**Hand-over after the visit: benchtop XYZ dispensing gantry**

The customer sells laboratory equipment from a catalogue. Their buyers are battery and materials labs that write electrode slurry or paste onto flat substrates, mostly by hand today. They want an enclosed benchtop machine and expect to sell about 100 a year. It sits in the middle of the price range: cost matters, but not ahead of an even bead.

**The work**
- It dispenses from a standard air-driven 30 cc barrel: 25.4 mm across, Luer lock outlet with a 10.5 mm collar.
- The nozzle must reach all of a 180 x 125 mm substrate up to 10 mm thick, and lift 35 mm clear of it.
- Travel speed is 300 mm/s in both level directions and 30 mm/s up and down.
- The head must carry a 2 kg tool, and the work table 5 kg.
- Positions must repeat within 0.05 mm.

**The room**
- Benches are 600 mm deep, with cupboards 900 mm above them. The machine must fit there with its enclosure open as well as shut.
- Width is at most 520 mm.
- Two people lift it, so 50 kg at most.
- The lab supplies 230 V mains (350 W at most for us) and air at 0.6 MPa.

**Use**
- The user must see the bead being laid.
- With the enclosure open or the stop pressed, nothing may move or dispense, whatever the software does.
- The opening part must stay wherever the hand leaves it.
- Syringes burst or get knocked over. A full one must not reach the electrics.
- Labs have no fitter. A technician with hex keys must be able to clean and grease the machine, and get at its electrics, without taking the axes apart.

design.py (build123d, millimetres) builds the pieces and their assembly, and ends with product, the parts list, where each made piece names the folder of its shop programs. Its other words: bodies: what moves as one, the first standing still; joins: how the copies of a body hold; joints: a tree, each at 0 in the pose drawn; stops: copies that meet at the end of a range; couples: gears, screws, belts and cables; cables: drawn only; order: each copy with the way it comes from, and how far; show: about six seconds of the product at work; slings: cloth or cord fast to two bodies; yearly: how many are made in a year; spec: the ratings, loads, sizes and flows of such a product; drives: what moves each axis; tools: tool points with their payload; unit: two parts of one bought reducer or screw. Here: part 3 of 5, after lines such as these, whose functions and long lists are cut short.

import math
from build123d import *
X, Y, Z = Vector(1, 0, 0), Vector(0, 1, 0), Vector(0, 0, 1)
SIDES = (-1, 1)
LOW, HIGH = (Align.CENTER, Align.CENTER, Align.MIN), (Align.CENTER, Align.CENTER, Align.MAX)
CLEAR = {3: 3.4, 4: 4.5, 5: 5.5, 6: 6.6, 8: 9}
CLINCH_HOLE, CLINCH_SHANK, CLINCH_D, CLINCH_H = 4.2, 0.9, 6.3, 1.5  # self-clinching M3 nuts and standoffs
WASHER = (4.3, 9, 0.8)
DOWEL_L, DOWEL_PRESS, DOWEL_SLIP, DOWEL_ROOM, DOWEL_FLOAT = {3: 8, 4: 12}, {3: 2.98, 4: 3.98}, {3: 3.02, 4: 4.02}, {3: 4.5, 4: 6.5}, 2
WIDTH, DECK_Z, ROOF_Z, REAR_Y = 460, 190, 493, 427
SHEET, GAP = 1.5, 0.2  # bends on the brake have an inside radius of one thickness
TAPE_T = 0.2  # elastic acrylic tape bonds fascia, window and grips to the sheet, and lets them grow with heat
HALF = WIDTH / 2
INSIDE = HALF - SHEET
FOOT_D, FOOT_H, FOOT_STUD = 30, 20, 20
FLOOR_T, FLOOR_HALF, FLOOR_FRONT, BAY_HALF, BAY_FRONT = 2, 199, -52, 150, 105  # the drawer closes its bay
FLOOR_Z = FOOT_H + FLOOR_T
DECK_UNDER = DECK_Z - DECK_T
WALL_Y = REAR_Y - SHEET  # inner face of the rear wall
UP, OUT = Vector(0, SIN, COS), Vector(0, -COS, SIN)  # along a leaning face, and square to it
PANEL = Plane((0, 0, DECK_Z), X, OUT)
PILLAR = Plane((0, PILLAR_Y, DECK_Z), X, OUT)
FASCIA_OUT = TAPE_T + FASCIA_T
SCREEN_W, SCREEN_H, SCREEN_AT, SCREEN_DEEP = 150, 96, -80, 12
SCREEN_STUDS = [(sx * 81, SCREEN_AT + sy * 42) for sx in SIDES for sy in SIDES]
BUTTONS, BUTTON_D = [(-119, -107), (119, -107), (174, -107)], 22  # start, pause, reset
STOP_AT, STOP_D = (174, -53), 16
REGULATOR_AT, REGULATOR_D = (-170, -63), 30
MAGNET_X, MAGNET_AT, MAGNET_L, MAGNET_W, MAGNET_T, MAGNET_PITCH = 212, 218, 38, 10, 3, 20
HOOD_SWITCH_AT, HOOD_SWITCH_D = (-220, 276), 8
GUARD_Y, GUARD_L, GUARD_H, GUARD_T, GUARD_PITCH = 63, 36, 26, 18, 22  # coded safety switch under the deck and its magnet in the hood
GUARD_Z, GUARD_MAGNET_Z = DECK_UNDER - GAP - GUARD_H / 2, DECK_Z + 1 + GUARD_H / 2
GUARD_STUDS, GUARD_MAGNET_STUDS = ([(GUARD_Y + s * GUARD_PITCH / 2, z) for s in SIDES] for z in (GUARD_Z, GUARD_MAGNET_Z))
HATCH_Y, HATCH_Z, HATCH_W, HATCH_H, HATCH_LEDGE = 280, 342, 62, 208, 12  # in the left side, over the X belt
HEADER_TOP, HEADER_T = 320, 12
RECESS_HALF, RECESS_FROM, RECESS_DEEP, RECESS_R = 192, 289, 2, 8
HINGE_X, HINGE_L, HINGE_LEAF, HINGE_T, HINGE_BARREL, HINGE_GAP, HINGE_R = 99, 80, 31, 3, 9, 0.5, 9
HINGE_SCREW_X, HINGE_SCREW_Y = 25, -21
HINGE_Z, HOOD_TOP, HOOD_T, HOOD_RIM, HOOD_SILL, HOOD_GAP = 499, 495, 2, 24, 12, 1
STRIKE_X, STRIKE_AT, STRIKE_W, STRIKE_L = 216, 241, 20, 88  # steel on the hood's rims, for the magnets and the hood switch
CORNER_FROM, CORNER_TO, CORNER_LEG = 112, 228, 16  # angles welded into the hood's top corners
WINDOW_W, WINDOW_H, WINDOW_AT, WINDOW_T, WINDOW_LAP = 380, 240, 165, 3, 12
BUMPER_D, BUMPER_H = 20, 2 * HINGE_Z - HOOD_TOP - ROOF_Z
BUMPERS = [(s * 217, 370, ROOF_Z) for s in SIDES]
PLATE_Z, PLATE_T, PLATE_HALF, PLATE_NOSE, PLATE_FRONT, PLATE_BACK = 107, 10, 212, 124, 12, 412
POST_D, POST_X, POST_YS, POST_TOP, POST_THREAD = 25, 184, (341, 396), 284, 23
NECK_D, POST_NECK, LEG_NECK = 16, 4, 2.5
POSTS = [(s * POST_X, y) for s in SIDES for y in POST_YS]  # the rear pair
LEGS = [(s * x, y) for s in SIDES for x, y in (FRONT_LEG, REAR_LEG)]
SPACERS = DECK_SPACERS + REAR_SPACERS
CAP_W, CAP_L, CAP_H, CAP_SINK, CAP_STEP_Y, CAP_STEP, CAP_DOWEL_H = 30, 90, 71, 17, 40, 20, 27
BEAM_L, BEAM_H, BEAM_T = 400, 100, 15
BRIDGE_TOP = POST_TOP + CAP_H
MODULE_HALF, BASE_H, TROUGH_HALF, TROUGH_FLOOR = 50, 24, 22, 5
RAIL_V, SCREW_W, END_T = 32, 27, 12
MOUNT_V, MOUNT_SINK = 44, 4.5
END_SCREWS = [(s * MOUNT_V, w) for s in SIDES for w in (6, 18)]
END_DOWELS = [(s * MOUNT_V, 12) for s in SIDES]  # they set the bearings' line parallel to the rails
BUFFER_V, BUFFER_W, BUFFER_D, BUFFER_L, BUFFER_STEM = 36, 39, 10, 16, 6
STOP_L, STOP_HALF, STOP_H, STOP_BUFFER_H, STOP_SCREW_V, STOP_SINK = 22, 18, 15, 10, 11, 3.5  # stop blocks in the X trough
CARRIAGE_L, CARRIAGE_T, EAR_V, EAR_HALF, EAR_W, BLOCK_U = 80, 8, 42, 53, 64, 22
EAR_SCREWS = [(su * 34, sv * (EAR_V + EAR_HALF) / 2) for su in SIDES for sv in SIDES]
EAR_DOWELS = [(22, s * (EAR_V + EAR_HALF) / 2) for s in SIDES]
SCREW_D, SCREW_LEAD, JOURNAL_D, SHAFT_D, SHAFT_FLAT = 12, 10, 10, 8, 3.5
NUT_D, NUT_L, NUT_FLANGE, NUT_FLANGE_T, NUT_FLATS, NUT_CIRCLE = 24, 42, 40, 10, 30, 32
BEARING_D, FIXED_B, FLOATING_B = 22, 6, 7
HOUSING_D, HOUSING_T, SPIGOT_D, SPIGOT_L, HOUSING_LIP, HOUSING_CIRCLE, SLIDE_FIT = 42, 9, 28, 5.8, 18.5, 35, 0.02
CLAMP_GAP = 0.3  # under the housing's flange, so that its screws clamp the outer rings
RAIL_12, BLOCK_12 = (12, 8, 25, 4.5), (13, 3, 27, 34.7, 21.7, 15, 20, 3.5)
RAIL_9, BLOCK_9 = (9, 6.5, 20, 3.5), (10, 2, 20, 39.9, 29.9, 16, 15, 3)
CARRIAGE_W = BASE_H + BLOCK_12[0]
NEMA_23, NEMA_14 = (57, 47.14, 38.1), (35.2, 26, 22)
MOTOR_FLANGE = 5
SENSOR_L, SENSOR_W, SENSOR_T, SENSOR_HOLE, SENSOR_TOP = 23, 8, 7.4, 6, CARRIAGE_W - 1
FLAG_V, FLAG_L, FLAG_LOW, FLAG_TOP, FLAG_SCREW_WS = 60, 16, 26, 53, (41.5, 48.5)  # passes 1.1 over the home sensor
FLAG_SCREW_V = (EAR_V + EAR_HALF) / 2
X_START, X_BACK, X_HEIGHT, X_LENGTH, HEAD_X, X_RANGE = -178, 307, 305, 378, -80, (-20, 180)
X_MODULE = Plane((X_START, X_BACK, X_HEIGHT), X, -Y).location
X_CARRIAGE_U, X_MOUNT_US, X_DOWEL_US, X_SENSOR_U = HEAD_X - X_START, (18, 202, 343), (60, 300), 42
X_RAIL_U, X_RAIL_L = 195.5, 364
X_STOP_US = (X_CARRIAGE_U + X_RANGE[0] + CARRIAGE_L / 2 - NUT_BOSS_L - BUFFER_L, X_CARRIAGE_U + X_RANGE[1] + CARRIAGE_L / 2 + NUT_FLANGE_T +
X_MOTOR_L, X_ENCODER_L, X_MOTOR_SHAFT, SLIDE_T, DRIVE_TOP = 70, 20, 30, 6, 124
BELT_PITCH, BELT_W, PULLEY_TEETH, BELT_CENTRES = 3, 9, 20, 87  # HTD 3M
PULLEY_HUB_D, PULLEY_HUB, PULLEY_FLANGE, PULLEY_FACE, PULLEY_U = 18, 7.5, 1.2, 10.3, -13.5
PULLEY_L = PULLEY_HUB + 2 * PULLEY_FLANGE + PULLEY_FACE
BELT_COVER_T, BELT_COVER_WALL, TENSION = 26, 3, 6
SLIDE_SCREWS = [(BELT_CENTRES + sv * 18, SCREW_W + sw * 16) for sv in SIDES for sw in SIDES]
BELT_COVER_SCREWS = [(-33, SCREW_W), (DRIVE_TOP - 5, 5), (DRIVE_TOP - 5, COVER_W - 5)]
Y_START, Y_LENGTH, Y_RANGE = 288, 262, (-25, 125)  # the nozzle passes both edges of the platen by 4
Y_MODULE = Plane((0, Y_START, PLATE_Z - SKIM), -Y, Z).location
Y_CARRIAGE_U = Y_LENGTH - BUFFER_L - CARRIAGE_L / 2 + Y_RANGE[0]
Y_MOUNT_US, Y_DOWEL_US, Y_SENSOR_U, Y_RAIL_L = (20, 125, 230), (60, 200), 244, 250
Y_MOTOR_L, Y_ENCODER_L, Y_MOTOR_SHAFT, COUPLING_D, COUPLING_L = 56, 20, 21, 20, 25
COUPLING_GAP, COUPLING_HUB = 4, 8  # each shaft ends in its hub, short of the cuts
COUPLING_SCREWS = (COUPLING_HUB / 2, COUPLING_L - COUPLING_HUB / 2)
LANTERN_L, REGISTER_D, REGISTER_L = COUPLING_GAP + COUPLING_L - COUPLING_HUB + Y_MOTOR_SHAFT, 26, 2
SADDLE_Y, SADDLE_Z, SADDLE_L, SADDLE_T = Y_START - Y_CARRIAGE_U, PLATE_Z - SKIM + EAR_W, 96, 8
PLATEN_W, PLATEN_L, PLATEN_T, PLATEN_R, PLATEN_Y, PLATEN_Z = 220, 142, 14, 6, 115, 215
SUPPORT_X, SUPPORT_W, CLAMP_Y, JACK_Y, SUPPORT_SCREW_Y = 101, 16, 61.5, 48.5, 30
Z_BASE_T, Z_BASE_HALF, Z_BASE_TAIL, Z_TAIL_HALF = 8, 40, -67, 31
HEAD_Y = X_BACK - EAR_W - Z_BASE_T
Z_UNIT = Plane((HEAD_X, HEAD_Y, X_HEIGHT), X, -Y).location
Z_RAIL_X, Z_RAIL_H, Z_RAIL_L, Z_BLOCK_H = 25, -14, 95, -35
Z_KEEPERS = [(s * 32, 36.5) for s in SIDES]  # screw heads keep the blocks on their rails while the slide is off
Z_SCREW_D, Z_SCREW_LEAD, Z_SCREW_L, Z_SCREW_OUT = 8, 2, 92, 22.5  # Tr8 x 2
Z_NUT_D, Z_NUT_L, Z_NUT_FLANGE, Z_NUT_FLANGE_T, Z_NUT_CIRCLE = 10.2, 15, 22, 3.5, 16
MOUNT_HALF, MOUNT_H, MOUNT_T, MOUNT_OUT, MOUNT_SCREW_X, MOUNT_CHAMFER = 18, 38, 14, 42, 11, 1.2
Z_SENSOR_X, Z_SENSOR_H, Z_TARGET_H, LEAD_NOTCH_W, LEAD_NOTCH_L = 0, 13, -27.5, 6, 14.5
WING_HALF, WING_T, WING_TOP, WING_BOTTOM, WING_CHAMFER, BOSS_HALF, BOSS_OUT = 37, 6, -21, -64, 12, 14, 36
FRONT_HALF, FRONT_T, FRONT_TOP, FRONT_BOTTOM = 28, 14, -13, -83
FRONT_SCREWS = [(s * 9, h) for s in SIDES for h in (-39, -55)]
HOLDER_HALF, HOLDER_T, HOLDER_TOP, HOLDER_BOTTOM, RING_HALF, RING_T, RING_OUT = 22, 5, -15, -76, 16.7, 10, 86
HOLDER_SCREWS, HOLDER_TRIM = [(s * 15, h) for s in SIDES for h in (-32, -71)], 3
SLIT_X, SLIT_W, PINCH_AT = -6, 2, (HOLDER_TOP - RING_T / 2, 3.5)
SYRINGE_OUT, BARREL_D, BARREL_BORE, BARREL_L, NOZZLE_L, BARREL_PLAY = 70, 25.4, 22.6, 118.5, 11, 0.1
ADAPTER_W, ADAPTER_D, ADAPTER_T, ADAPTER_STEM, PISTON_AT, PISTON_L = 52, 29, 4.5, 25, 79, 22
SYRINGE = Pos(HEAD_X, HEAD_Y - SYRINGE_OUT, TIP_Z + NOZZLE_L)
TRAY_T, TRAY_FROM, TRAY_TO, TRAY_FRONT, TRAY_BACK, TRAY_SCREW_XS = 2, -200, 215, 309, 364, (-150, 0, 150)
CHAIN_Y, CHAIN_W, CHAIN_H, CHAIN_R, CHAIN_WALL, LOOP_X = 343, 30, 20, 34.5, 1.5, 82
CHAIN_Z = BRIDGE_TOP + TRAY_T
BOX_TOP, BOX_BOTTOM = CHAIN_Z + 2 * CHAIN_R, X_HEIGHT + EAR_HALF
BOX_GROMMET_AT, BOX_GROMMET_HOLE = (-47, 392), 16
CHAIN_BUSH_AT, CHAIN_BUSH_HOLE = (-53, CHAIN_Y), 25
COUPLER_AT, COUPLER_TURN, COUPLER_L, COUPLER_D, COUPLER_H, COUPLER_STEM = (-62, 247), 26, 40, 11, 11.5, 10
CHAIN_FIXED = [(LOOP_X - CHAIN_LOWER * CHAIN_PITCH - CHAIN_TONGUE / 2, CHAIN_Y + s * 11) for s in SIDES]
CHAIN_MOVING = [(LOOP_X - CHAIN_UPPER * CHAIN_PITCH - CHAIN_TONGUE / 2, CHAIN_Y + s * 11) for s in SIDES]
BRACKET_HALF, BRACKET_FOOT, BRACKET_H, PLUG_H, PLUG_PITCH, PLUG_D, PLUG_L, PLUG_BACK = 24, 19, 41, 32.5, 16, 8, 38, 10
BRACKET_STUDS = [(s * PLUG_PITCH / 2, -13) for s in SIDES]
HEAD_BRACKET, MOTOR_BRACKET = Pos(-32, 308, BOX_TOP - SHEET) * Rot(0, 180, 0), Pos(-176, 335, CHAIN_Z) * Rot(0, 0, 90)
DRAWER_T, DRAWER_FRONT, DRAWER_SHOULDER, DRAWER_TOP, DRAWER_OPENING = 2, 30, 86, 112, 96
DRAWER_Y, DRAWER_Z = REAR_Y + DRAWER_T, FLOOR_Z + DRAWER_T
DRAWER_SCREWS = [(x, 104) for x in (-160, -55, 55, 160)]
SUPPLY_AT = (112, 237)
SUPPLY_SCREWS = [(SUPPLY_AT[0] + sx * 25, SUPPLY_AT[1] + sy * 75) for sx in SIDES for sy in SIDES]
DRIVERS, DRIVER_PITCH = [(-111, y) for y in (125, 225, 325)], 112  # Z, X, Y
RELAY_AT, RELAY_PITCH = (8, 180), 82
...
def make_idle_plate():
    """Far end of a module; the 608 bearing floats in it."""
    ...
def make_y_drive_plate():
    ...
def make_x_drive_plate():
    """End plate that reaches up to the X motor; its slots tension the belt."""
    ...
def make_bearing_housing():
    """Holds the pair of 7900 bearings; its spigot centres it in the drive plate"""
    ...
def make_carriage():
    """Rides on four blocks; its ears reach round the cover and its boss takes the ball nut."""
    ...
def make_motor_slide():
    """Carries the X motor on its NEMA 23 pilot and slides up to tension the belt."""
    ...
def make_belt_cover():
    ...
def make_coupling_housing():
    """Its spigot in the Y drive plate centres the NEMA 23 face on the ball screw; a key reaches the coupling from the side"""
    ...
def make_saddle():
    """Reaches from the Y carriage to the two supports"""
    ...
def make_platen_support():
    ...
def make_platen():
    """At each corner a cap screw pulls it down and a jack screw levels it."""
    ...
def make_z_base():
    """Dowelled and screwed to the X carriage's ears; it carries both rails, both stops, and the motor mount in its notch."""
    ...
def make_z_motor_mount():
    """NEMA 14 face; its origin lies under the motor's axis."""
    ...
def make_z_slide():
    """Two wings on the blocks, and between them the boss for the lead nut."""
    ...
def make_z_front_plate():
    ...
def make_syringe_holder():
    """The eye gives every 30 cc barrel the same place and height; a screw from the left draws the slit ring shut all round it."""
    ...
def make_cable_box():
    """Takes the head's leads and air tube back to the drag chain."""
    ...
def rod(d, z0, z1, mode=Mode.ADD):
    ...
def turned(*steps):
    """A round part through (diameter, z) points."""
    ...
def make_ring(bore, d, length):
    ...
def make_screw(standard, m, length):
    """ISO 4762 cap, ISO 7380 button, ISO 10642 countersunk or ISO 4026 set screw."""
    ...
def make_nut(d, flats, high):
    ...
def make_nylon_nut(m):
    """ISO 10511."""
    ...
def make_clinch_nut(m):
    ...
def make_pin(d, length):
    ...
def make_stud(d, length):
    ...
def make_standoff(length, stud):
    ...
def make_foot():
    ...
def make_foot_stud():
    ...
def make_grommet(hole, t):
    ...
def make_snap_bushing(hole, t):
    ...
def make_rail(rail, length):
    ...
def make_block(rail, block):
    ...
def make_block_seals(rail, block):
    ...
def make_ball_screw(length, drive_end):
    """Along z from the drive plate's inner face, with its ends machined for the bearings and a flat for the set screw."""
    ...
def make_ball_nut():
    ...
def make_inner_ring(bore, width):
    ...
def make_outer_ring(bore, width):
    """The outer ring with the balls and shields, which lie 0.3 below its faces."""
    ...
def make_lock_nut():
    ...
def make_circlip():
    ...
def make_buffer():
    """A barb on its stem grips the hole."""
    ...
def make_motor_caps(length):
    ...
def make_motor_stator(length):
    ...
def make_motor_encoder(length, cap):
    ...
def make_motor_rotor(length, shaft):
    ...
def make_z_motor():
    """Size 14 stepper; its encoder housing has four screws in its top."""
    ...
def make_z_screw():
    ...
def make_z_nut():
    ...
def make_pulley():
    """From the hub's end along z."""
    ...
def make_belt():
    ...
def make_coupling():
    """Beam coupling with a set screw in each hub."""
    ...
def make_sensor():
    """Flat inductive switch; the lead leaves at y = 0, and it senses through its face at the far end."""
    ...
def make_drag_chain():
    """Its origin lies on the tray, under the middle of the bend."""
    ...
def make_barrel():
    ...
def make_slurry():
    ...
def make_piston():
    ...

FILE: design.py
def make_adapter():
    """Yellow head that twists under the barrel's flange; its plug seals the bore."""
    top, tip = BARREL_L + ADAPTER_T, BARREL_L + ADAPTER_STEM
    with BuildPart() as adapter:
        with BuildSketch(Plane.XY.offset(top)):
            Ellipse(ADAPTER_W / 2, ADAPTER_D / 2)
        extrude(amount=-ADAPTER_T - 6)
        slab(-17, 17, -ADAPTER_D, ADAPTER_D, BARREL_L - 6, BARREL_L, Mode.SUBTRACT)
        slab(3.8 - ADAPTER_W / 2, ADAPTER_W / 2 - 3.8, -ADAPTER_D, ADAPTER_D, BARREL_L - 2.6, BARREL_L, Mode.SUBTRACT)
        with BuildSketch(Plane.XY.offset(top)):
            Ellipse(ADAPTER_W / 2 - 2.5, ADAPTER_D / 2 - 2.5)
        extrude(amount=-1, mode=Mode.SUBTRACT)
        add(turned((0, BARREL_L), (10, BARREL_L), (10, top + 9), (11.5, top + 11), (11.5, tip - 5), (8.5, tip), (0, tip)))
        rod(3, BARREL_L, tip, Mode.SUBTRACT)
    return adapter.part


def make_adapter_plug():
    top = BARREL_L
    return turned((3, top - 14), (BARREL_BORE - 1, top - 14), (BARREL_BORE - 0.2, top - 12), (BARREL_BORE - 0.2, top - 10), (18.6, top - 10), (18.6, top - 7),
        (BARREL_BORE - 0.2, top - 7), (BARREL_BORE - 0.2, top), (3, top))


def make_adapter_seal():
    with BuildPart() as seal:
        with Locations((0, 0, BARREL_L - 8.5)):
            Torus(10.3, 1.2)
    return seal.part


def make_nozzle():
    return turned((0.6, -NOZZLE_L), (1.2, -NOZZLE_L), (4.5, -5), (4.5, -2), (7, -2), (7, 0), (4.2, 0), (4.2, 7), (2.5, 7), (2.5, -4))


def make_air_coupler():
    """White bulkhead elbow with a twist coupling, along -y."""
    with BuildPart() as coupler:
        rod(COUPLER_STEM, -12, 0)
        rod(14, 0, 2)
        rod(COUPLER_STEM, 0, COUPLER_H)
        pins([(0, 6, COUPLER_H)], -Y, COUPLER_D, COUPLER_L - 8)
        pins([(0, 20 - COUPLER_L, COUPLER_H)], -Y, COUPLER_D + 1.5, 9)
        pins([(0, 11 - COUPLER_L, COUPLER_H)], -Y, 8, 5)
        drilled([(0, 6 - COUPLER_L, COUPLER_H)], -Y, 4, COUPLER_L - 4)
        rod(4, -12, COUPLER_H + 1, Mode.SUBTRACT)
    return coupler.part


# ---------------------------------------------------------------- bought: controls; z = 0 is the panel's outer face
def make_screen():
    with BuildPart() as screen:
        slab(-SCREEN_W / 2, SCREEN_W / 2, -SCREEN_H / 2, SCREEN_H / 2, -SHEET - SCREEN_DEEP, FASCIA_OUT + 0.3)
        slab(-86, 86, -SCREEN_H / 2 - 3, SCREEN_H / 2 + 3, -SHEET - 2, -SHEET)
        slab(1 - SCREEN_W / 2, SCREEN_W / 2 - 1, 1 - SCREEN_H / 2, SCREEN_H / 2 - 1, 0, FASCIA_OUT + 0.3, Mode.SUBTRACT)
        drilled([(x, up - SCREEN_AT, -SHEET) for x, up in SCREEN_STUDS], Z, CLEAR[3], 2)
    return screen.part


def make_screen_glass():
    with BuildPart() as glass:
        Box(SCREEN_W - 2, SCREEN_H - 2, FASCIA_OUT + 0.3, align=LOW)
    return glass.part


def make_push_button():
    return turned((0, -37), (14, -37), (14, -30), (20, -30), (20, -16), (BUTTON_D, -16), (BUTTON_D, 0), (25, 0), (25, 0.8), (22, 2.2), (17.6, 2.2),
        (17.6, 1.2), (17, 1.2), (17, 2.5), (0, 2.5))


def make_stop_switch():
    return turned((0, -34), (15.6, -34), (15.6, -14), (STOP_D, -14), (STOP_D, 0), (20, 0), (20, 3), (18, 4.5), (12, 4.5), (12, 9), (0, 9))


def make_stop_head():
    return turned((0, 9), (19, 9), (22, 10.5), (22, 15), (19, 17.5), (15, 18), (14, 17.2), (0, 17.6))


def make_regulator():
    """Its neck goes through the panel from behind; two elbows look down."""
    back = -FASCIA_OUT - SHEET
    with BuildPart() as regulator:
        slab(-20, 20, -20, 20, back - 48, back)
        rod(REGULATOR_D, back, 9)
        rod(12, 9, 24)
        for s in SIDES:
            pins([(s * 20, 0, back - 34)], X * s, 11, 8)
            pins([(s * 28, 6, back - 34)], -Y, 12, 22)
            drilled([(s * 28, -16, back - 34)], -Y, 6, 10)
    return regulator.part


def make_regulator_knob():
    with BuildPart() as knob:
        add(turned((0, 24), (12, 24), (12, 9), (28, 9), (28, 12), (26, 13), (25, 27), (22, 29), (0, 29)))
        with Locations((0, 0, 22)):
            with PolarLocations(13.2, 16):
                Cylinder(1, 16, mode=Mode.SUBTRACT)
    return knob.part


def make_regulator_nut():
    with BuildPart() as nut:
        add(turned((REGULATOR_D, 0), (36, 0), (36, 6), (34, 7), (REGULATOR_D, 7)))
        with Locations((0, 0, 6)):
            with PolarLocations(18.6, 12):
                Cylinder(1.2, 8, mode=Mode.SUBTRACT)
    return nut.part


def make_magnet():
    with BuildPart() as magnet:
        prism(Plane.XY, both_sides([(MAGNET_W / 2, -MAGNET_L / 2, 1), (MAGNET_W / 2, MAGNET_L / 2, 1)]), MAGNET_T)
        countersunk([(0, s * MAGNET_PITCH / 2, MAGNET_T) for s in SIDES], Z, 3, MAGNET_T)
    return magnet.part


def make_hood_switch():
    return turned((0, -26), (HOOD_SWITCH_D, -26), (HOOD_SWITCH_D, 0), (11.5, 0), (11.5, 1.4), (10.5, 2), (7, 2), (7, 1.2), (0, 1.2))


def make_guard_unit():
    """The coded safety switch, or its magnet, on the 5 mm plastic spacer that keeps it off the sheet"""
    with BuildPart() as unit:
        prism(Plane.XY, both_sides([(GUARD_L / 2, -GUARD_H / 2, 2), (GUARD_L / 2, GUARD_H / 2, 2)]), GUARD_T)
        drilled([(s * GUARD_PITCH / 2, 0, GUARD_T) for s in SIDES], Z, 3.5, GUARD_T)
    return unit.part


def hinge_leaf(side, knuckles):
    """A leaf, drawn shut, with the pin along x; side says on which side of the pin it lies."""
    near, far = side * HINGE_GAP / 2, side * (HINGE_GAP / 2 + HINGE_T)
    root = -HINGE_BARREL / 2 - 0.3
    prism(Plane.XY.offset(near), both_sides([(HINGE_L / 2, -HINGE_LEAF, HINGE_R), (HINGE_L / 2, root)]), far - near)
    for x0, x1 in knuckles:
        slab(x0, x1, root, 0, near, far)
        pins([(x0, 0, 0)], X, HINGE_BARREL, x1 - x0)
    countersunk([(s * HINGE_SCREW_X, HINGE_SCREW_Y, near) for s in SIDES], Z * -side, 4, HINGE_T)


def make_fixed_leaf():
    with BuildPart() as leaf:
        hinge_leaf(-1, [(-HINGE_L / 2, -20.1), (20.1, HINGE_L / 2)])
        pins([(-HINGE_L / 2, 0, 0)], X, 5, HINGE_L)
    return leaf.part


def make_moving_leaf():
    with BuildPart() as leaf:
        hinge_leaf(1, [(-20, 20)])
        drilled([(20, 0, 0)], X, 5.04, 40)
    return leaf.part


# ---------------------------------------------------------------- bought: electrics and air parts
def make_power_supply():
    """Its terminals lie at +y."""
    with BuildPart() as supply:
        slab(-57.5, 57.5, -107.5, 107.5, 0, 30)
        slab(-57.5, 57.5, 90.5, 107.5, 6, 30, Mode.SUBTRACT)
        slab(-43, 43, 92, 105, 6, 18)
        drilled([((k - 4) * 9.5, 99, 18) for k in range(9)], Z, 7, 2)
        drilled([(0, -50, 30)], Z, 56, 1.5)
        drilled([(x - SUPPLY_AT[0], y - SUPPLY_AT[1], 0) for x, y in SUPPLY_SCREWS], -Z, 4, 4.5)
    return supply.part


def make_driver():
    """Its three keyed plugs stand along the +y side."""
    with BuildPart() as driver:
        slab(-59, 59, -37.5, 37.5, 0, 3)
        slab(-51, 51, -37.5, 24, 3, 34)
        for x0, x1 in ((-50, -18), (-14, 10), (14, 50)):
            slab(x0, x1, 24, 37, 6, 20)
        for k in range(9):
            slab(-42 + 10 * k, -37 + 10 * k, -37.5, 0, 26, 34, Mode.SUBTRACT)
        drilled([(s * DRIVER_PITCH / 2, 0, 3) for s in SIDES], Z, 3.5, 3)
    return driver.part


def make_safety_relay():
    with BuildPart() as relay:
        slab(-32, 32, -46, 46, 0, 3)
        slab(-32, 32, -36, 36, 3, 20)
        slab(-32, 32, -22, 22, 20, 34)
        drilled([(0, s * RELAY_PITCH / 2, 3) for s in SIDES], Z, 3.5, 3)
    return relay.part


def make_fuse_block():
    """Six mini blade fuses; the feed lies at +y and the fused ways at -y."""
    with BuildPart() as block:
        slab(-8, 8, -FUSES_PITCH / 2 - 5, FUSES_PITCH / 2 + 5, 0, 3)
        slab(-26, 26, -21, 21, 0, 18)
        with Locations((0, 0, 18)):
            with GridLocations(FUSE_WAY, 1, 6, 1):
                Box(3.8, 11, 9, align=LOW)
        drilled([(0, s * FUSES_PITCH / 2, 3) for s in SIDES], Z, 3.5, 3)
    return block.part


def make_lead_socket():
    """Keyed M8 panel socket to IEC 61076-2-104; z = 0 is the panel's face."""
    return turned((0, -PLUG_BACK), (PLUG_D, -PLUG_BACK), (PLUG_D, 0), (11, 0), (11, 2), (PLUG_D, 2), (PLUG_D, 9), (0, 9))


def make_lead_plug():
    return turned((0, 9), (PLUG_D, 9), (PLUG_D, 4), (10, 4), (10, 13), (9, 14), (9, 30), (6.5, PLUG_L), (0, PLUG_L))


def air_unit(length, high):
    """A body on a foot, with a push-in port for 6 mm tube at each end."""
    slab(-18, 18, -8, 8, 0, 3)
    slab(-9, 9, -length / 2, length / 2, 0, high)
    for s in SIDES:
        pins([(0, s * length / 2, PORT_Z)], Y * s, 12, 6)
        drilled([(0, s * (length / 2 + 6), PORT_Z)], Y * s, 6, 5)
    drilled([(s * AIR_PITCH / 2, 0, 3) for s in SIDES], Z, 3.5, 3)


def make_air_valve():
    with BuildPart() as valve:
        air_unit(22, 40)
        pins([(0, 11, 31)], Y, 9, 16)  # silencer on the exhaust
    return valve.part


def make_pressure_sensor():
    with BuildPart() as sensor:
        air_unit(16, 26)
    return sensor.part


def make_air_filter():
    with BuildPart() as strainer:
        air_unit(40, 26)
        rod(18, 26, 44)
    return strainer.part


def make_air_inlet():
    return turned((4, -22), (13, -22), (13, -14), (14, -14), (14, 0), (18, 0), (18, 5), (12, 6), (12, 11), (6, 11), (6, 2), (4, 2))


def make_usb_socket():
    with BuildPart() as socket:
        add(turned((0, -22), (22, -22), (22, 0), (27, 0), (26, 3), (0, 3)))
        slab(-4.3, 4.3, -4, 4, -6, 3, Mode.SUBTRACT)
    return socket.part


def make_mains_inlet():
    """C14 inlet under its fuse drawer and switch."""
    with BuildPart() as inlet:
        prism(Plane.XY, both_sides([(15.5, -25.75), (15.5, -9), (25, -4), (25, 4), (15.5, 9), (15.5, 25.75)]), 3)
        slab(-13.3, 13.3, -23.3, 23.3, -24, 0)
        prism(Plane.XY.offset(3), both_sides([(12, -21.5), (12, -10), (8, -5.5)]), -16, Mode.SUBTRACT)
        for x, y in ((-7, -15), (7, -15), (0, -11)):
            slab(x - 1, x + 1, y - 2, y + 2, -13, 0)
            slab(x - 0.4, x + 0.4, y - 2.4, y + 2.4, -32, -24)
        slab(-11, 11, -3, 4, 3, 4)
        slab(-10, 10, 8, 21, 3, 6.5)
        countersunk([(x - INLET_AT[0], 0, 3) for x, _ in INLET_SCREWS], Z, 3, 3)
    return inlet.part


def make_fan():
    with BuildPart() as fan:
        prism(Plane.XY, both_sides([(30, -30, 4), (30, 30, 4)]), 25)
        rod(57, 0, 25, Mode.SUBTRACT)
        rod(31, 0, 23)
        with Locations((0, 0, 1.5)):
            with PolarLocations(22, 3):
                Box(15, 3, 3)
        with Locations((0, 0, 14)):
            with PolarLocations(20.5, 7):
                Box(12, 1.2, 16, rotation=(45, 0, 0))
        drilled(at_z(square(50), 25), Z, 4.3, 25)
    return fan.part

def make_earth_bar():
    """Seven ways, each with its clamp screw."""
    with BuildPart() as bar:
        slab(-EARTH_BAR_PITCH / 2 - 5, EARTH_BAR_PITCH / 2 + 5, -5, 5, 0, 3)
        slab(-3.7 * EARTH_WAY, 3.7 * EARTH_WAY, -5, 5, 0, 12)
        drilled([(k * EARTH_WAY, 0, 12) for k in range(-3, 4)], Z, 5, 2)
        drilled([(s * EARTH_BAR_PITCH / 2, 0, 3) for s in SIDES], Z, 3.5, 3)
    return bar.part


def make_earth_lug():
    with BuildPart() as lug:
        rod(8, 0, 0.8)
        slab(-14, 0, -2, 2, 0, 0.8)
        slab(-14, -8, -2, 2, 0, 4)
        rod(4.3, 0, 0.8, Mode.SUBTRACT)
    return lug.part


# ---------------------------------------------------------------- places
ALONG_U = Plane.YZ.location  # stands a round part's z along a module
BACK_U = Plane((0, 0, 0), Y, -X).location
AXIS = Pos(0, 0, SCREW_W)
MOTOR_AXIS = Pos(0, BELT_CENTRES, SCREW_W)
UPRIGHT = Plane((0, 0, 0), X, Y).location  # stands a part's z up the Z unit
DOWNWARD = Plane((0, 0, 0), X, -Y).location
ALONG_H = Rot(0, 0, 90)
X_SLED, Y_SLED = X_MODULE * Pos(X_CARRIAGE_U, 0, 0), Y_MODULE * Pos(Y_CARRIAGE_U, 0, 0)
X_MOTOR, Y_MOTOR = X_MODULE * MOTOR_AXIS * Pos(SLIDE_T, 0, 0) * BACK_U, Y_MODULE * AXIS * Pos(-END_T - LANTERN_L, 0, 0) * ALONG_U
Z_MOTOR = Z_UNIT * Pos(0, MOUNT_H + MOUNT_T, Z_SCREW_OUT) * DOWNWARD
PULLEYS = [X_MODULE * AXIS * Pos(PULLEY_U - PULLEY_L, 0, 0) * ALONG_U, X_MODULE * MOTOR_AXIS * Pos(PULLEY_U + PULLEY_HUB, 0, 0) * BACK_U]
COUPLING = Y_MODULE * AXIS * Pos(-END_T - COUPLING_GAP, 0, 0) * BACK_U
MODULES = [(X_MODULE, X_LENGTH), (Y_MODULE, Y_LENGTH)]
BLOCKS = [sled * Pos(su * BLOCK_U, sv * RAIL_V, BASE_H) for sled in (X_SLED, Y_SLED) for su in SIDES for sv in SIDES]
Z_BLOCKS = [Z_UNIT * Pos(s * Z_RAIL_X, Z_BLOCK_H, 0) * ALONG_H for s in SIDES]
FIXED_BEARINGS = [module * AXIS * Pos(u, 0, 0) * ALONG_U for module, _ in MODULES for u in (0, -FIXED_B)]
FLOATING_BEARINGS = [module * AXIS * Pos(length + 1, 0, 0) * ALONG_U for module, length in MODULES]
STOP_BLOCKS = [X_MODULE * Pos(u, 0, TROUGH_FLOOR) * Rot(0, 0, turn) for u, turn in zip(X_STOP_US, (0, 180))]
BUFFERS = ([module * Pos(u, s * BUFFER_V, BUFFER_W) * way for module, length in MODULES for u, way in ((0, ALONG_U), (length, BACK_U)) for s in SIDES]
           + [block * Pos(0, 0, STOP_BUFFER_H) * ALONG_U for block in STOP_BLOCKS])
FLAGS = [sled * Rot(0, 0, turn) * Pos(CARRIAGE_L / 2, 0, 0) for sled, turn in ((X_SLED, 180), (Y_SLED, 0))]
SENSORS = [*[module * Plane((u, s * MODULE_HALF, SENSOR_TOP - SENSOR_L), X * -s, Y * s).location for module, u,
    s in ((X_MODULE, X_SENSOR_U, -1), (Y_MODULE, Y_SENSOR_U, 1))],
           Z_UNIT * Pos(Z_SENSOR_X, Z_SENSOR_H + SENSOR_L, 0) * Rot(0, 0, 180)]
RAIL_SEAT = BASE_H + RAIL_12[1] - RAIL_12[3]
FASCIA = PANEL.offset(FASCIA_OUT).location
PANEL_BACK = Pos(0, 0, -FASCIA_OUT - SHEET) * Rot(180, 0, 0)
WALL_BACK = Pos(0, 0, -SHEET) * Rot(180, 0, 0)
DRAWER_BACK = Pos(0, 0, -DRAWER_T) * Rot(180, 0, 0)
HINGES = [PILLAR.location * Pos(s * HINGE_X, HINGE_UP, HINGE_OUT) for s in SIDES]
MAGNETS = [PILLAR.location * Pos(s * MAGNET_X, MAGNET_AT) for s in SIDES]
COUPLER = Pos(*COUPLER_AT, BOX_TOP) * Rot(0, 0, COUPLER_TURN)
HERE = Location()
# Motor, encoder and sensor have plugs with different numbers of poles; the head's come first
PLUGS = {use: [bracket * Plane((k * PLUG_PITCH, -SHEET, PLUG_H), X, -Y).location for bracket, k in zip((HEAD_BRACKET, MOTOR_BRACKET), holes)]
         for use, holes in (("motor", (1, 0)), ("encoder", (0, 1)), ("sensor", (-1,)))}
# One earth lug for each wire, on a toothed washer that bites into the sheet; z looks into the case, and the wire leaves toward -x
EARTHS = {**{name: Pos(*at, DRAWER_Z) for name, at in EARTH_DRAWER.items()},
          "floor": Plane((*EARTH_FLOOR, FLOOR_Z), -X, Z).location, "rear": Plane((EARTH_REAR[0], WALL_Y, EARTH_REAR[1]), X, -Y).location,
          "left": Plane((-INSIDE, *EARTH_SHELL), -Y, X).location, "right": Plane((INSIDE, *EARTH_SHELL), Y, -X).location,
          "panel": Plane(lean(PANEL, *EARTH_PANEL, -SHEET), -X, -OUT).location, "plate": Pos(*EARTH_PLATE, PLATE_Z)}


def in_drawer(at):
    return Plane((at[0], DRAWER_Y, at[1]), -X, Y).location


def row(frames, points, out):
    return [frame * place for frame in (frames if isinstance(frames, list) else [frames]) for place in facing(points, out)]


def dowels(frame, points, out, d):
    return f"ISO2338 {d}x{DOWEL_L[d]}", [place * Pos(0, 0, -DOWEL_L[d] / 2) for place in row(frame, points, out)]


def module_screws(axis, module, sled, length, rail_u, rail_length, mounts, flag):
    rails = [(rail_u + u, s * RAIL_V, RAIL_SEAT) for u in rail_holes(RAIL_12, rail_length) for s in SIDES]
    return {axis + " base": ("ISO4762 M4x30", row(module, at_z(mount_holes(mounts), BASE_H - MOUNT_SINK), Z)),
            axis + " drive dowels": dowels(module, at_x(END_DOWELS, 0), -X, 3),
            axis + " idle dowels": dowels(module, at_x(END_DOWELS, length), X, 3),
            axis + " ear dowels": dowels(sled, at_z(EAR_DOWELS, EAR_W), Z, 3),
            axis + " rails": ("ISO4762 M3x10", row(module, rails, Z)),
            axis + " blocks": ("ISO4762 M3x6", row(sled, at_z(CARRIAGE_SCREWS, CARRIAGE_W + 3), Z)),
            axis + " nut": ("ISO7380 M4x16", row(sled, at_x(diagonal(NUT_CIRCLE, 0, SCREW_W), CARRIAGE_L / 2 + NUT_FLANGE_T), X)),
            axis + " flag": ("ISO7380 M3x6", row(flag, [(SHEET, FLAG_SCREW_V, w) for w in FLAG_SCREW_WS], X)),
            axis + " drive end": ("ISO4762 M4x16", row(module, at_x(END_SCREWS, 4.5 - END_T), -X)),
            axis + " idle end": ("ISO4762 M4x16", row(module, at_x(END_SCREWS, length + END_T - 4.5), X)),
            axis + " housing": ("ISO4762 M3x16", row(module, at_x(diagonal(HOUSING_CIRCLE, 0, SCREW_W), 3.5 - END_T), -X)),
            axis + " cover": ("ISO7380 M3x8", row(module, cover_screws(length), Z))}


def shell_fasteners(s):
    side, inner = "right" if s > 0 else "left", s * (INSIDE - SHEET)
    deck, roof = [(s * DECK_SIDE_X, y) for y in DECK_SIDE_YS], [(s * FLANGE_X, y) for y in ROOF_SCREW_YS]
    return {side + " shell side": ("ISO7380 M3x5", row(HERE, at_x(LINER_SCREWS + PILLAR_SIDE_HOLES + PANEL_SIDE_HOLES, s * HALF), X * s)),
            side + " shell deck": ("ISO10642 M3x8", row(HERE, at_z(deck, DECK_Z), Z)),
            side + " shell nuts": ("CLINCH M3", row(HERE, at_z(deck, DECK_UNDER - SHEET) + at_z(roof, ROOF_Z - 2 * SHEET), -Z) + row(HERE,
                [(s * FLANGE_X, WALL_Y - SHEET, z) for z in REAR_SCREW_ZS], -Y)),
            side + " wall nuts": ("CLINCH M3", row(HERE, at_x(LINER_SCREWS + HATCH_SCREWS * (s < 0), inner), X * -s) + row(MAGNETS[s > 0],
                [(0, k * MAGNET_PITCH / 2, -SHEET) for k in SIDES], -Z)),
            side + " pillar nuts": ("CLINCH M3", row(HERE, at_x(PILLAR_SIDE_HOLES, inner), X * -s))}


def earth_fasteners(name, sheet=SHEET):
    """A stud, flush outside, and the nut on its lug."""
    return {name + " earth stud": ("STUD M4x10", row(EARTHS[name], [(0, 0, -sheet)], Z)),
            name + " earth nut": ("ISO10511 M4", row(EARTHS[name], [(0, 0, EARTH_WASHER + 0.8)], Z))}


CORNERS = [(sx, sy) for sx in SIDES for sy in SIDES]
# The lock nuts and the screws of modules, pulleys, coupling, saddle and Z unit go in with removable threadlocker; the platen's clamp screws lock its jacks.
FASTENERS = {
    "supply": ("ISO7380 M4x6", row(HERE, at_z(SUPPLY_SCREWS, FLOOR_Z), -Z)),
    "drawer studs": ("STUD M3x10", row(HERE, at_z(DRAWER_UNITS, FLOOR_Z), Z)),
    "drawer units": ("ISO10511 M3", row(HERE, at_z(DRAWER_UNITS, DRAWER_Z + 3), Z)),
    "drawer nuts": ("CLINCH M3", row(HERE, at_y(DRAWER_SCREWS, WALL_Y), -Y)),
    "drawer": ("ISO7380 M3x6", row(HERE, at_y(DRAWER_SCREWS, DRAWER_Y), Y)),
    "floor nuts": ("CLINCH M3", row(HERE, at_y(REAR_FOOT_SCREWS, WALL_Y - FLOOR_T), -Y)),
    "board posts": ("STANDOFF M3x10", row(HERE, at_z(BOARD_POSTS, FLOOR_Z), Z)),
    "board": ("ISO7380 M3x6", row(HERE, at_z(BOARD_POSTS, DRAWER_Z + BOARD_LIFT + BOARD_T), Z)),
    **earth_fasteners("inlet", DRAWER_T), **earth_fasteners("supply", DRAWER_T), **earth_fasteners("link", DRAWER_T), **earth_fasteners("floor", FLOOR_T),
    **earth_fasteners("rear"), **earth_fasteners("left"), **earth_fasteners("right"), **earth_fasteners("panel"),
    "plate earth": ("ISO7380 M4x10", row(EARTHS["plate"], [(0, 0, EARTH_WASHER + 0.8)], Z)),
    "earth bar": ("ISO4762 M3x10", row(HERE, at_z(EARTH_BAR_SCREWS, PLATE_Z + 3), Z)),
    "guard studs": ("STUD M3x25", row(HERE, at_x(GUARD_STUDS, HALF), -X)),
    "guard nuts": ("ISO10511 M3", row(HERE, at_x(GUARD_STUDS, INSIDE - GUARD_T), -X)),
    "guard magnet studs": ("STUD M3x25", row(HOOD_OPEN, at_x(GUARD_MAGNET_STUDS, HALF), -X)),
    "guard magnet nuts": ("ISO10511 M3", row(HOOD_OPEN, at_x(GUARD_MAGNET_STUDS, HALF - HOOD_T - GUARD_T), -X)),
    "box studs": ("STUD M3x8", row(HEAD_BRACKET, at_z(BRACKET_STUDS, -SHEET), Z)),
    "head bracket": ("ISO10511 M3", row(HEAD_BRACKET, at_z(BRACKET_STUDS, SHEET), Z)),
    "tray studs": ("STUD M3x8", row(MOTOR_BRACKET, at_z(BRACKET_STUDS, -TRAY_T), Z)),
    "motor bracket": ("ISO10511 M3", row(MOTOR_BRACKET, at_z(BRACKET_STUDS, SHEET), Z)),
    "posts": ("ISO4762 M8x25", row(HERE, at_z(POSTS, PLATE_Z - PLATE_T), -Z)),
    "legs": ("ISO4762 M8x25", row(HERE, at_z(LEGS, PLATE_Z), Z)),
    "y dowels": dowels(Y_MODULE, at_z(dowel_holes(Y_DOWEL_US), 0), Z, 4),
    **module_screws("y", Y_MODULE, Y_SLED, Y_LENGTH, Y_LENGTH / 2, Y_RAIL_L, Y_MOUNT_US, FLAGS[1]),
    "coupling": ("ISO4026 M4x6", row(COUPLING, [(SHAFT_FLAT + 6, 0, z) for z in COUPLING_SCREWS], X)),
    "y motor": ("ISO4762 M4x55", row(Y_MOTOR, at_z(square(NEMA_23[1]), -MOTOR_FLANGE), -Z)),
    "y sensor": ("ISO4762 M3x8", row(SENSORS[1], [(0, SENSOR_HOLE, 3.5)], Z)),
    "supports": ("ISO4762 M5x16", row(HERE, [(sx * SUPPORT_X, PLATEN_Y + sy * SUPPORT_SCREW_Y, SADDLE_Z) for sx, sy in CORNERS], -Z)),
    "saddle": ("ISO4762 M4x16", row(HERE, at_z(SADDLE_SCREWS, SADDLE_Z + SADDLE_T), Z)),
    "platen": ("ISO4762 M5x16", row(HERE, [(sx * SUPPORT_X, PLATEN_Y + sy * CLAMP_Y, PLATEN_Z - 7) for sx, sy in CORNERS], Z)),
    "jacks": ("ISO4026 M6x10", row(HERE, [(sx * SUPPORT_X, PLATEN_Y + sy * JACK_Y, PLATEN_Z - PLATEN_T + 10) for sx, sy in CORNERS], Z)),
    "screen studs": ("STUD M3x8", row(PANEL.location, at_z(SCREEN_STUDS, 0), -Z)),
    "screen nuts": ("ISO10511 M3", row(PANEL.location, at_z(SCREEN_STUDS, -SHEET - 2), -Z)),
    "panel nuts": ("CLINCH M3", row(HERE, at_z(FRONT_FOOT_SCREWS, FLOOR_Z + SHEET), Z) + row(HERE, at_z(DECK_FRONT_SCREWS, DECK_UNDER - SHEET), -Z)
                   + [place for s in SIDES for place in row(HERE, at_x(PANEL_SIDE_HOLES, s * (INSIDE - GAP - SHEET)), X * -s)]),
    "front foot": ("ISO7380 M3x6", row(HERE, at_z(FRONT_FOOT_SCREWS, FOOT_H), -Z)),
    "rear": ("ISO7380 M3x6", row(HERE, at_y(REAR_SCREWS, REAR_Y), Y)),
    "inlet nuts": ("CLINCH M3", row(HERE, at_y(INLET_SCREWS, REAR_Y), -Y)),
    "inlet": ("ISO10642 M3x8", row(HERE, at_y(INLET_SCREWS, DRAWER_Y + 3), Y)),
    "fan": ("ISO7380 M4x35", row(HERE, at_y(FAN_SCREWS, DRAWER_Y), Y)),
    "fan nuts": ("ISO10511 M4", row(HERE, at_y(FAN_SCREWS, REAR_Y - 25), -Y)),
    "deck": ("ISO10642 M3x8", row(HERE, at_z(SPACERS + DECK_FRONT_SCREWS, DECK_Z), Z)),
    **{name: (size, row(HERE, [(s * POST_X, y, POST_TOP + top - CAP_SINK) for s in SIDES], Z))
       for name, size, (y, top) in zip(("front caps", "rear caps"), ("ISO4762 M8x70", "ISO4762 M8x50"), CAP_TOPS)},
    **{f"cap dowel {n}": dowels(HERE, [(s * POST_X, X_BACK + BEAM_T, POST_TOP + CAP_DOWEL_H)], -Y, 4) for n, s in enumerate(SIDES, 1)},
    "beam": ("ISO10642 M5x25", row(HERE, [(s * POST_X + x, X_BACK, z) for s in SIDES for x, z in CAP_SCREWS], -Y)),
    "x dowels": dowels(X_MODULE, at_z(dowel_holes(X_DOWEL_US), 0), Z, 4),
    **module_screws("x", X_MODULE, X_SLED, X_LENGTH, X_RAIL_U, X_RAIL_L, X_MOUNT_US, FLAGS[0]),
    **{f"x stop {n}": ("ISO4762 M4x16", row(block, [(-STOP_L / 2, s * STOP_SCREW_V, STOP_H - STOP_SINK) for s in SIDES], Z)) for n, block in enumerate(STOP_BLOCKS, 1)},
    "x sensor": ("ISO4762 M3x8", row(SENSORS[0], [(0, SENSOR_HOLE, 3.5)], Z)),
    "x motor": ("ISO4762 M4x10", row(X_MOTOR, at_z(square(NEMA_23[1]), -MOTOR_FLANGE), -Z)),
    "slide washers": ("ISO7089 M4", row(X_MODULE, at_x(SLIDE_SCREWS, -END_T), -X)),
    "motor slide": ("ISO4762 M4x18", row(X_MODULE, at_x(SLIDE_SCREWS, -END_T - WASHER[2]), -X)),
    "screw pulley": ("ISO4026 M4x5", row(PULLEYS[0], [(SHAFT_FLAT + 5, 0, PULLEY_HUB / 2)], X)),
    "motor pulley": ("ISO4026 M4x5", row(PULLEYS[1], [(SHAFT_FLAT + 5, 0, PULLEY_HUB / 2)], X)),
    "belt cover": ("ISO4762 M3x35", row(X_MODULE, at_x(BELT_COVER_SCREWS, -END_T - BELT_COVER_T), -X)),
    "z base": ("ISO4762 M4x12", row(Z_UNIT, at_z(EAR_SCREWS, -4.5), Z)),
    "z rails": ("ISO4762 M3x10", row(Z_UNIT, [(s * Z_RAIL_X, Z_RAIL_H + h, RAIL_9[1] - RAIL_9[3]) for s in SIDES for h in rail_holes(RAIL_9, Z_RAIL_L)], Z)),
    "z keepers": ("ISO4762 M4x8", row(Z_UNIT, at_z(Z_KEEPERS, 0), Z)),
    "z sensor": ("ISO4762 M3x10", row(SENSORS[2], [(0, SENSOR_HOLE, 3.5)], Z)),
    "z target": ("ISO7380 M3x4", row(Z_UNIT, [(Z_SENSOR_X, Z_TARGET_H, BLOCK_9[0])], -Z)),
    "wings": ("ISO4762 M3x5", row(Z_UNIT, at_z(WING_SCREWS, BLOCK_9[0] + WING_T - 3.5), Z)),
    "z nut": ("ISO4762 M3x10", row(Z_UNIT, at_y(diagonal(Z_NUT_CIRCLE, 0, Z_SCREW_OUT), WING_TOP + Z_NUT_FLANGE_T), Y)),
    "z motor": ("ISO4762 M3x12", row(Z_MOTOR, at_z(square(NEMA_14[1]), MOUNT_T - 5), Z)),
    "z mount": ("ISO4762 M3x20", row(Z_UNIT, [(s * MOUNT_SCREW_X, MOUNT_H + MOUNT_T, -Z_BASE_T / 2) for s in SIDES], Y)),
    "z front": ("ISO4762 M4x16", row(Z_UNIT, at_z(FRONT_SCREWS, BOSS_OUT + FRONT_T - 5), Z)),
    "holder": ("ISO4762 M3x12", row(Z_UNIT, at_z(HOLDER_SCREWS, BOSS_OUT + FRONT_T + HOLDER_T), Z)),
    "pinch": ("ISO4762 M3x20", row(Z_UNIT * Pos(0, 0, BOSS_OUT + FRONT_T), [(-RING_HALF, *PINCH_AT)], -X)),
    "box": ("ISO7380 M3x6", row(HERE, at_z(BOX_SCREWS, BOX_BOTTOM + SHEET), Z)),
    "tray": ("ISO7380 M4x10", row(HERE, [(x, X_BACK + BEAM_T / 2, CHAIN_Z) for x in TRAY_SCREW_XS], Z)),
    "tray nuts": ("CLINCH M3", row(HERE, at_z(CHAIN_FIXED, BRIDGE_TOP), -Z)),
    "box nuts": ("CLINCH M3", row(HERE, at_z(CHAIN_MOVING, BOX_TOP - SHEET), -Z)),
    "chain foot": ("ISO7380 M3x6", row(HERE, at_z(CHAIN_FIXED, CHAIN_Z + CHAIN_WALL), Z)),
    "chain head": ("ISO7380 M3x5", row(HERE, at_z(CHAIN_MOVING, BOX_TOP + CHAIN_WALL), Z)),
    "magnets": ("ISO10642 M3x6", row(MAGNETS, [(0, s * MAGNET_PITCH / 2, MAGNET_T) for s in SIDES], Z)),
    "wall feet": ("ISO7380 M3x5", row(HERE, [(s * WALL_FOOT_X, y, DECK_Z + SHEET) for s in SIDES for y in WALL_FOOT_YS], Z)),
    **shell_fasteners(-1), **shell_fasteners(1),
    "hatch": ("ISO7380 M3x5", row(HERE, at_x(HATCH_SCREWS, -HALF), -X)),
    "header": ("ISO10642 M3x16", row(PILLAR.location, at_z(HEADER_SCREWS, -RECESS_DEEP), Z)),
    "header nuts": ("ISO10511 M3", row(PILLAR.location, at_z(HEADER_SCREWS, -HEADER_T - SHEET), -Z)),
    "header ends": ("ISO7380 M4x10", [place for s in SIDES for place in row(HERE, at_x(HEADER_END_HOLES, s * HALF), X * s)]),
    "roof nuts": ("CLINCH M3", row(HERE, at_y(REAR_TOP_SCREWS, WALL_Y - SHEET), -Y)),
    "roof": ("ISO7380 M3x5", row(HERE, [(s * FLANGE_X, y, ROOF_Z) for s in SIDES for y in ROOF_SCREW_YS], Z)),
    "fixed leaves": ("ISO10642 M4x10", row(PILLAR.location, at_z(HINGE_SCREWS, HINGE_OUT - HINGE_GAP / 2), Z)),
    "moving leaves": ("ISO10642 M4x12", row(HOOD_OPEN * PILLAR.location, at_z(HINGE_SCREWS, HINGE_OUT + HINGE_GAP / 2), -Z)),
    "hood nuts": ("ISO10511 M4", row(HOOD_OPEN * PILLAR.location, at_z(HINGE_SCREWS, MAGNET_T + HOOD_T), Z)),
}
KINDS = {"ISO4762": "Cap screw", "ISO7380": "Button screw", "ISO10642": "Countersunk screw", "ISO4026": "Set screw", "ISO10511": "Nylon-insert nut",
    "ISO7089": "Washer", "ISO2338": "Dowel", "STUD": "Clinch stud", "CLINCH": "Clinch nut", "STANDOFF": "Clinch standoff"}


def fastener_name(size):
    return KINDS[size.split()[0]] + " " + size.split()[1]


def fasteners(size):
    """All copies of one standard fastener."""
    standard, numbers = size.split()[0], [int(n) for n in size.split()[1].lstrip("M").split("x")]
    makers = {"ISO10511": make_nylon_nut, "ISO7089": lambda m: make_ring(*WASHER), "ISO2338": make_pin, "STUD": make_stud, "CLINCH": make_clinch_nut,
        "STANDOFF": lambda m, length: make_ring(m, CLINCH_HOLE, length)}
    piece = makers[standard](*numbers) if standard in makers else make_screw(standard, *numbers)
    return [place * piece for kind, places in FASTENERS.values() if kind == size for place in places]


def named(*sets):
    """The names of the copies in these sets of fasteners."""
    names, count = {}, {}
    for key, (size, places) in FASTENERS.items():
        names[key] = [f"{fastener_name(size)}-{count.get(size, 0) + k + 1}" for k in range(len(places))]
        count[size] = count.get(size, 0) + len(places)
    return [name for key in sets for name in names[key]]


def copies(piece, places):
    return [place * piece for place in places]


if __name__ == "__main__":
    assembly = Compound(children=[
        HERE * make_floor(),  # Floor-1
        HERE * make_drawer(),  # Drawer-1
        HERE * make_left_shell(),  # Left shell-1
        HERE * make_right_shell(),  # Right shell-1
        Plane((-HALF, HATCH_Y, HATCH_Z), Y, X).location * make_belt_hatch(),  # Belt hatch-1
        HERE * make_left_wall(),  # Left wall-1
        HERE * make_right_wall(),  # Right wall-1
        HERE * make_left_grip(),  # Left grip-1
        HERE * make_right_grip(),  # Right grip-1
        HERE * make_front_panel(),  # Front panel-1
        HERE * make_fascia(),  # Fascia-1
        HERE * make_deck(),  # Deck-1
        HERE * make_rear_deck(),  # Rear deck-1
        HERE * make_rear_wall(),  # Rear wall-1
        HERE * make_roof(),  # Roof-1
        PILLAR.location * make_header(),  # Header-1
        HOOD_OPEN * make_hood(),  # Hood-1
        *copies(make_hood_corner(), [HOOD_OPEN * Pos(s * (HALF - HOOD_T), (CORNER_FROM + CORNER_TO) / 2, HOOD_TOP - HOOD_T) * Rot(0, 0, 90 - 90 * s) for s in SIDES]),  # Hood corner
        *copies(make_hood_strike(), [HOOD_OPEN * PILLAR.location * Pos(s * STRIKE_X, STRIKE_AT, MAGNET_T) for s in SIDES]),  # Hood strike
        HOOD_OPEN * PANEL.location * Pos(0, WINDOW_AT, -HOOD_T - TAPE_T - WINDOW_T) * make_hood_window(),  # Hood window-1
        *copies(make_fixed_leaf(), HINGES),  # Hinge fixed leaf
        *copies(make_moving_leaf(), [HOOD_OPEN * hinge for hinge in HINGES]),  # Hinge moving leaf
        *copies(turned((0, -BUMPER_H), (BUMPER_D - 4, -BUMPER_H), (BUMPER_D, 0), (0, 0)), facing(BUMPERS, -Z)),  # Hood bumper
        *copies(make_magnet(), MAGNETS),  # Catch magnet
        PILLAR.location * Pos(HOOD_SWITCH_AT) * make_hood_switch(),  # Hood switch-1
        PILLAR.location * Pos(HOOD_SWITCH_AT) * WALL_BACK * make_nut(HOOD_SWITCH_D, 11, 3),  # Hood switch nut-1
        Plane((INSIDE, GUARD_Y, GUARD_Z), Y, -X).location * make_guard_unit(),  # Guard switch-1
        HOOD_OPEN * Plane((HALF - HOOD_T, GUARD_Y, GUARD_MAGNET_Z), Y, -X).location * make_guard_unit(),  # Guard magnet-1
        *copies(make_foot(), [Pos(*at, FOOT_H) for at in LEGS]),  # Foot
        *copies(make_foot_stud(), [Pos(*at, FOOT_H) for at in LEGS]),  # Foot stud
        *copies(make_leg(), [Pos(*at, FLOOR_Z) for at in LEGS]),  # Leg
        Pos(0, 0, PLATE_Z) * make_base_plate(),  # Base plate-1
        *copies(make_post(), [Pos(*at, PLATE_Z - POST_NECK) for at in POSTS]),  # Post
        *copies(make_standoff(DECK_UNDER - PLATE_Z, 6), [Pos(*at, PLATE_Z) for at in SPACERS]),  # Deck spacer
        *copies(make_post_cap(), [Pos(s * POST_X, X_BACK + BEAM_T, POST_TOP) for s in SIDES]),  # Post cap
        Pos(0, X_BACK, BRIDGE_TOP) * make_beam(),  # Beam-1
        X_MODULE * make_x_base(),  # X base-1

        Y_MODULE * make_y_base(),  # Y base-1
        X_MODULE * make_x_cover(),  # X cover-1
        Y_MODULE * make_y_cover(),  # Y cover-1
        X_MODULE * make_x_drive_plate(),  # X drive plate-1
        Y_MODULE * make_y_drive_plate(),  # Y drive plate-1
        *copies(make_idle_plate(), [module * Pos(length, 0, 0) for module, length in MODULES]),  # Idle plate
        *copies(make_bearing_housing(), [module * AXIS * Pos(CLAMP_GAP, 0, 0) * ALONG_U for module, _ in MODULES]),  # Bearing housing
        *copies(make_carriage(), [X_SLED, Y_SLED]),  # Carriage
        *copies(make_rail(RAIL_12, X_RAIL_L), [X_MODULE * Pos(X_RAIL_U, s * RAIL_V, BASE_H) for s in SIDES]),  # X rail
        *copies(make_rail(RAIL_12, Y_RAIL_L), [Y_MODULE * Pos(Y_LENGTH / 2, s * RAIL_V, BASE_H) for s in SIDES]),  # Y rail
        *copies(make_block(RAIL_12, BLOCK_12), BLOCKS),  # Guide block
        *copies(make_block_seals(RAIL_12, BLOCK_12), BLOCKS),  # Guide block seals
        *copies(make_stop_block(), STOP_BLOCKS),  # Stop block
        *copies(make_home_flag(), FLAGS),  # Home flag
        *copies(make_buffer(), BUFFERS),  # Buffer
        X_MODULE * AXIS * ALONG_U * make_ball_screw(X_LENGTH, PULLEY_U - PULLEY_L),  # X ball screw-1
        X_SLED * AXIS * Pos(CARRIAGE_L / 2, 0, 0) * ALONG_U * make_ball_nut(),  # X ball nut-1
        Y_MODULE * AXIS * ALONG_U * make_ball_screw(Y_LENGTH, -END_T - COUPLING_GAP - COUPLING_HUB),  # Y ball screw-1
        Y_SLED * AXIS * Pos(CARRIAGE_L / 2, 0, 0) * ALONG_U * make_ball_nut(),  # Y ball nut-1
        *copies(make_inner_ring(JOURNAL_D, FIXED_B), FIXED_BEARINGS),  # Thrust bearing inner ring
        *copies(make_outer_ring(JOURNAL_D, FIXED_B), FIXED_BEARINGS),  # Thrust bearing outer ring
        *copies(make_inner_ring(SHAFT_D, FLOATING_B), FLOATING_BEARINGS),  # Floating bearing inner ring
        *copies(make_outer_ring(SHAFT_D, FLOATING_B), FLOATING_BEARINGS),  # Floating bearing outer ring
        *copies(make_circlip(), [place * Pos(0, 0, FLOATING_B + 0.05) for place in FLOATING_BEARINGS]),  # Circlip
        *copies(make_lock_nut(), [module * AXIS * Pos(-FIXED_B, 0, 0) * BACK_U for module, _ in MODULES]),  # Lock nut
        X_MODULE * MOTOR_AXIS * ALONG_U * make_motor_slide(),  # Motor slide-1
        X_MOTOR * make_motor_caps(X_MOTOR_L),  # X motor caps-1
        X_MOTOR * make_motor_stator(X_MOTOR_L),  # X motor stator-1
        X_MOTOR * make_motor_encoder(X_MOTOR_L, X_ENCODER_L),  # X motor encoder-1
        X_MOTOR * make_motor_rotor(X_MOTOR_L, X_MOTOR_SHAFT),  # X motor rotor-1
        *copies(make_pulley(), PULLEYS),  # Pulley
        X_MODULE * AXIS * Pos(PULLEY_U - PULLEY_FLANGE - PULLEY_FACE / 2, 0, 0) * ALONG_U * make_belt(),  # Belt-1
        X_MODULE * Pos(-END_T, 0, 0) * ALONG_U * make_belt_cover(),  # Belt cover-1
        Y_MODULE * AXIS * Pos(-END_T, 0, 0) * ALONG_U * make_coupling_housing(),  # Coupling housing-1
        COUPLING * make_coupling(),  # Coupling-1
        Y_MOTOR * make_motor_caps(Y_MOTOR_L),  # Y motor caps-1
        Y_MOTOR * make_motor_stator(Y_MOTOR_L),  # Y motor stator-1
        Y_MOTOR * make_motor_encoder(Y_MOTOR_L, Y_ENCODER_L),  # Y motor encoder-1
        Y_MOTOR * make_motor_rotor(Y_MOTOR_L, Y_MOTOR_SHAFT),  # Y motor rotor-1
        *copies(make_sensor(), SENSORS),  # Home sensor
        Pos(0, 0, SADDLE_Z) * make_saddle(),  # Saddle-1
        *copies(make_platen_support(), [Pos(s * SUPPORT_X, PLATEN_Y, SADDLE_Z + SADDLE_T) for s in SIDES]),  # Platen support
        Pos(0, PLATEN_Y, PLATEN_Z) * make_platen(),  # Platen-1
        Z_UNIT * make_z_base(),  # Z base-1
        *copies(make_rail(RAIL_9, Z_RAIL_L), [Z_UNIT * Pos(s * Z_RAIL_X, Z_RAIL_H, 0) * ALONG_H for s in SIDES]),  # Z rail
        *copies(make_block(RAIL_9, BLOCK_9), Z_BLOCKS),  # Z block
        *copies(make_block_seals(RAIL_9, BLOCK_9), Z_BLOCKS),  # Z block seals
        Z_UNIT * Pos(0, MOUNT_H, Z_SCREW_OUT) * UPRIGHT * make_z_motor_mount(),  # Z motor mount-1
        Z_MOTOR * make_z_motor(),  # Z motor-1
        Z_MOTOR * make_z_screw(),  # Z lead screw-1
        Z_UNIT * Pos(0, WING_TOP, Z_SCREW_OUT) * UPRIGHT * make_z_nut(),  # Z nut-1
        Z_UNIT * make_z_slide(),  # Z slide-1
        Z_UNIT * Pos(0, 0, BOSS_OUT) * make_z_front_plate(),  # Z front plate-1
        Z_UNIT * Pos(0, 0, BOSS_OUT + FRONT_T) * make_syringe_holder(),  # Syringe holder-1
        SYRINGE * make_barrel(),  # Barrel-1
        SYRINGE * make_slurry(),  # Slurry-1
        SYRINGE * make_piston(),  # Piston-1
        SYRINGE * make_adapter(),  # Air adapter-1
        SYRINGE * make_adapter_plug(),  # Adapter plug-1
        SYRINGE * make_adapter_seal(),  # Adapter seal-1
        SYRINGE * make_nozzle(),  # Nozzle-1
        HERE * make_cable_box(),  # Cable box-1
        Plane((BOX_GROMMET_AT[0], HEAD_Y, BOX_GROMMET_AT[1]), X, -Y).location * make_grommet(BOX_GROMMET_HOLE, SHEET),  # Box grommet-1
        Pos(*CHAIN_BUSH_AT, BOX_TOP) * make_snap_bushing(CHAIN_BUSH_HOLE, SHEET),  # Chain grommet-1
        COUPLER * make_air_coupler(),  # Air coupler-1
        COUPLER * WALL_BACK * make_nut(COUPLER_STEM, 13, 3),  # Air coupler nut-1
        Pos(0, 0, BRIDGE_TOP) * make_chain_tray(),  # Chain tray-1
        *copies(make_plug_bracket(), [HEAD_BRACKET, MOTOR_BRACKET]),  # Plug bracket
        *copies(make_lead_socket(), PLUGS["motor"]),  # Motor socket
        *copies(make_lead_socket(), PLUGS["encoder"]),  # Encoder socket
        *copies(make_lead_socket(), PLUGS["sensor"]),  # Sensor socket
        *copies(make_nut(PLUG_D, 10, 2.5), [place * WALL_BACK for places in PLUGS.values() for place in places]),  # Socket nut
        *copies(make_lead_plug(), PLUGS["motor"]),  # Motor plug
        *copies(make_lead_plug(), PLUGS["encoder"]),  # Encoder plug
        *copies(make_lead_plug(), PLUGS["sensor"]),  # Sensor plug
        Pos(LOOP_X, CHAIN_Y, CHAIN_Z) * make_drag_chain(),  # Drag chain-1
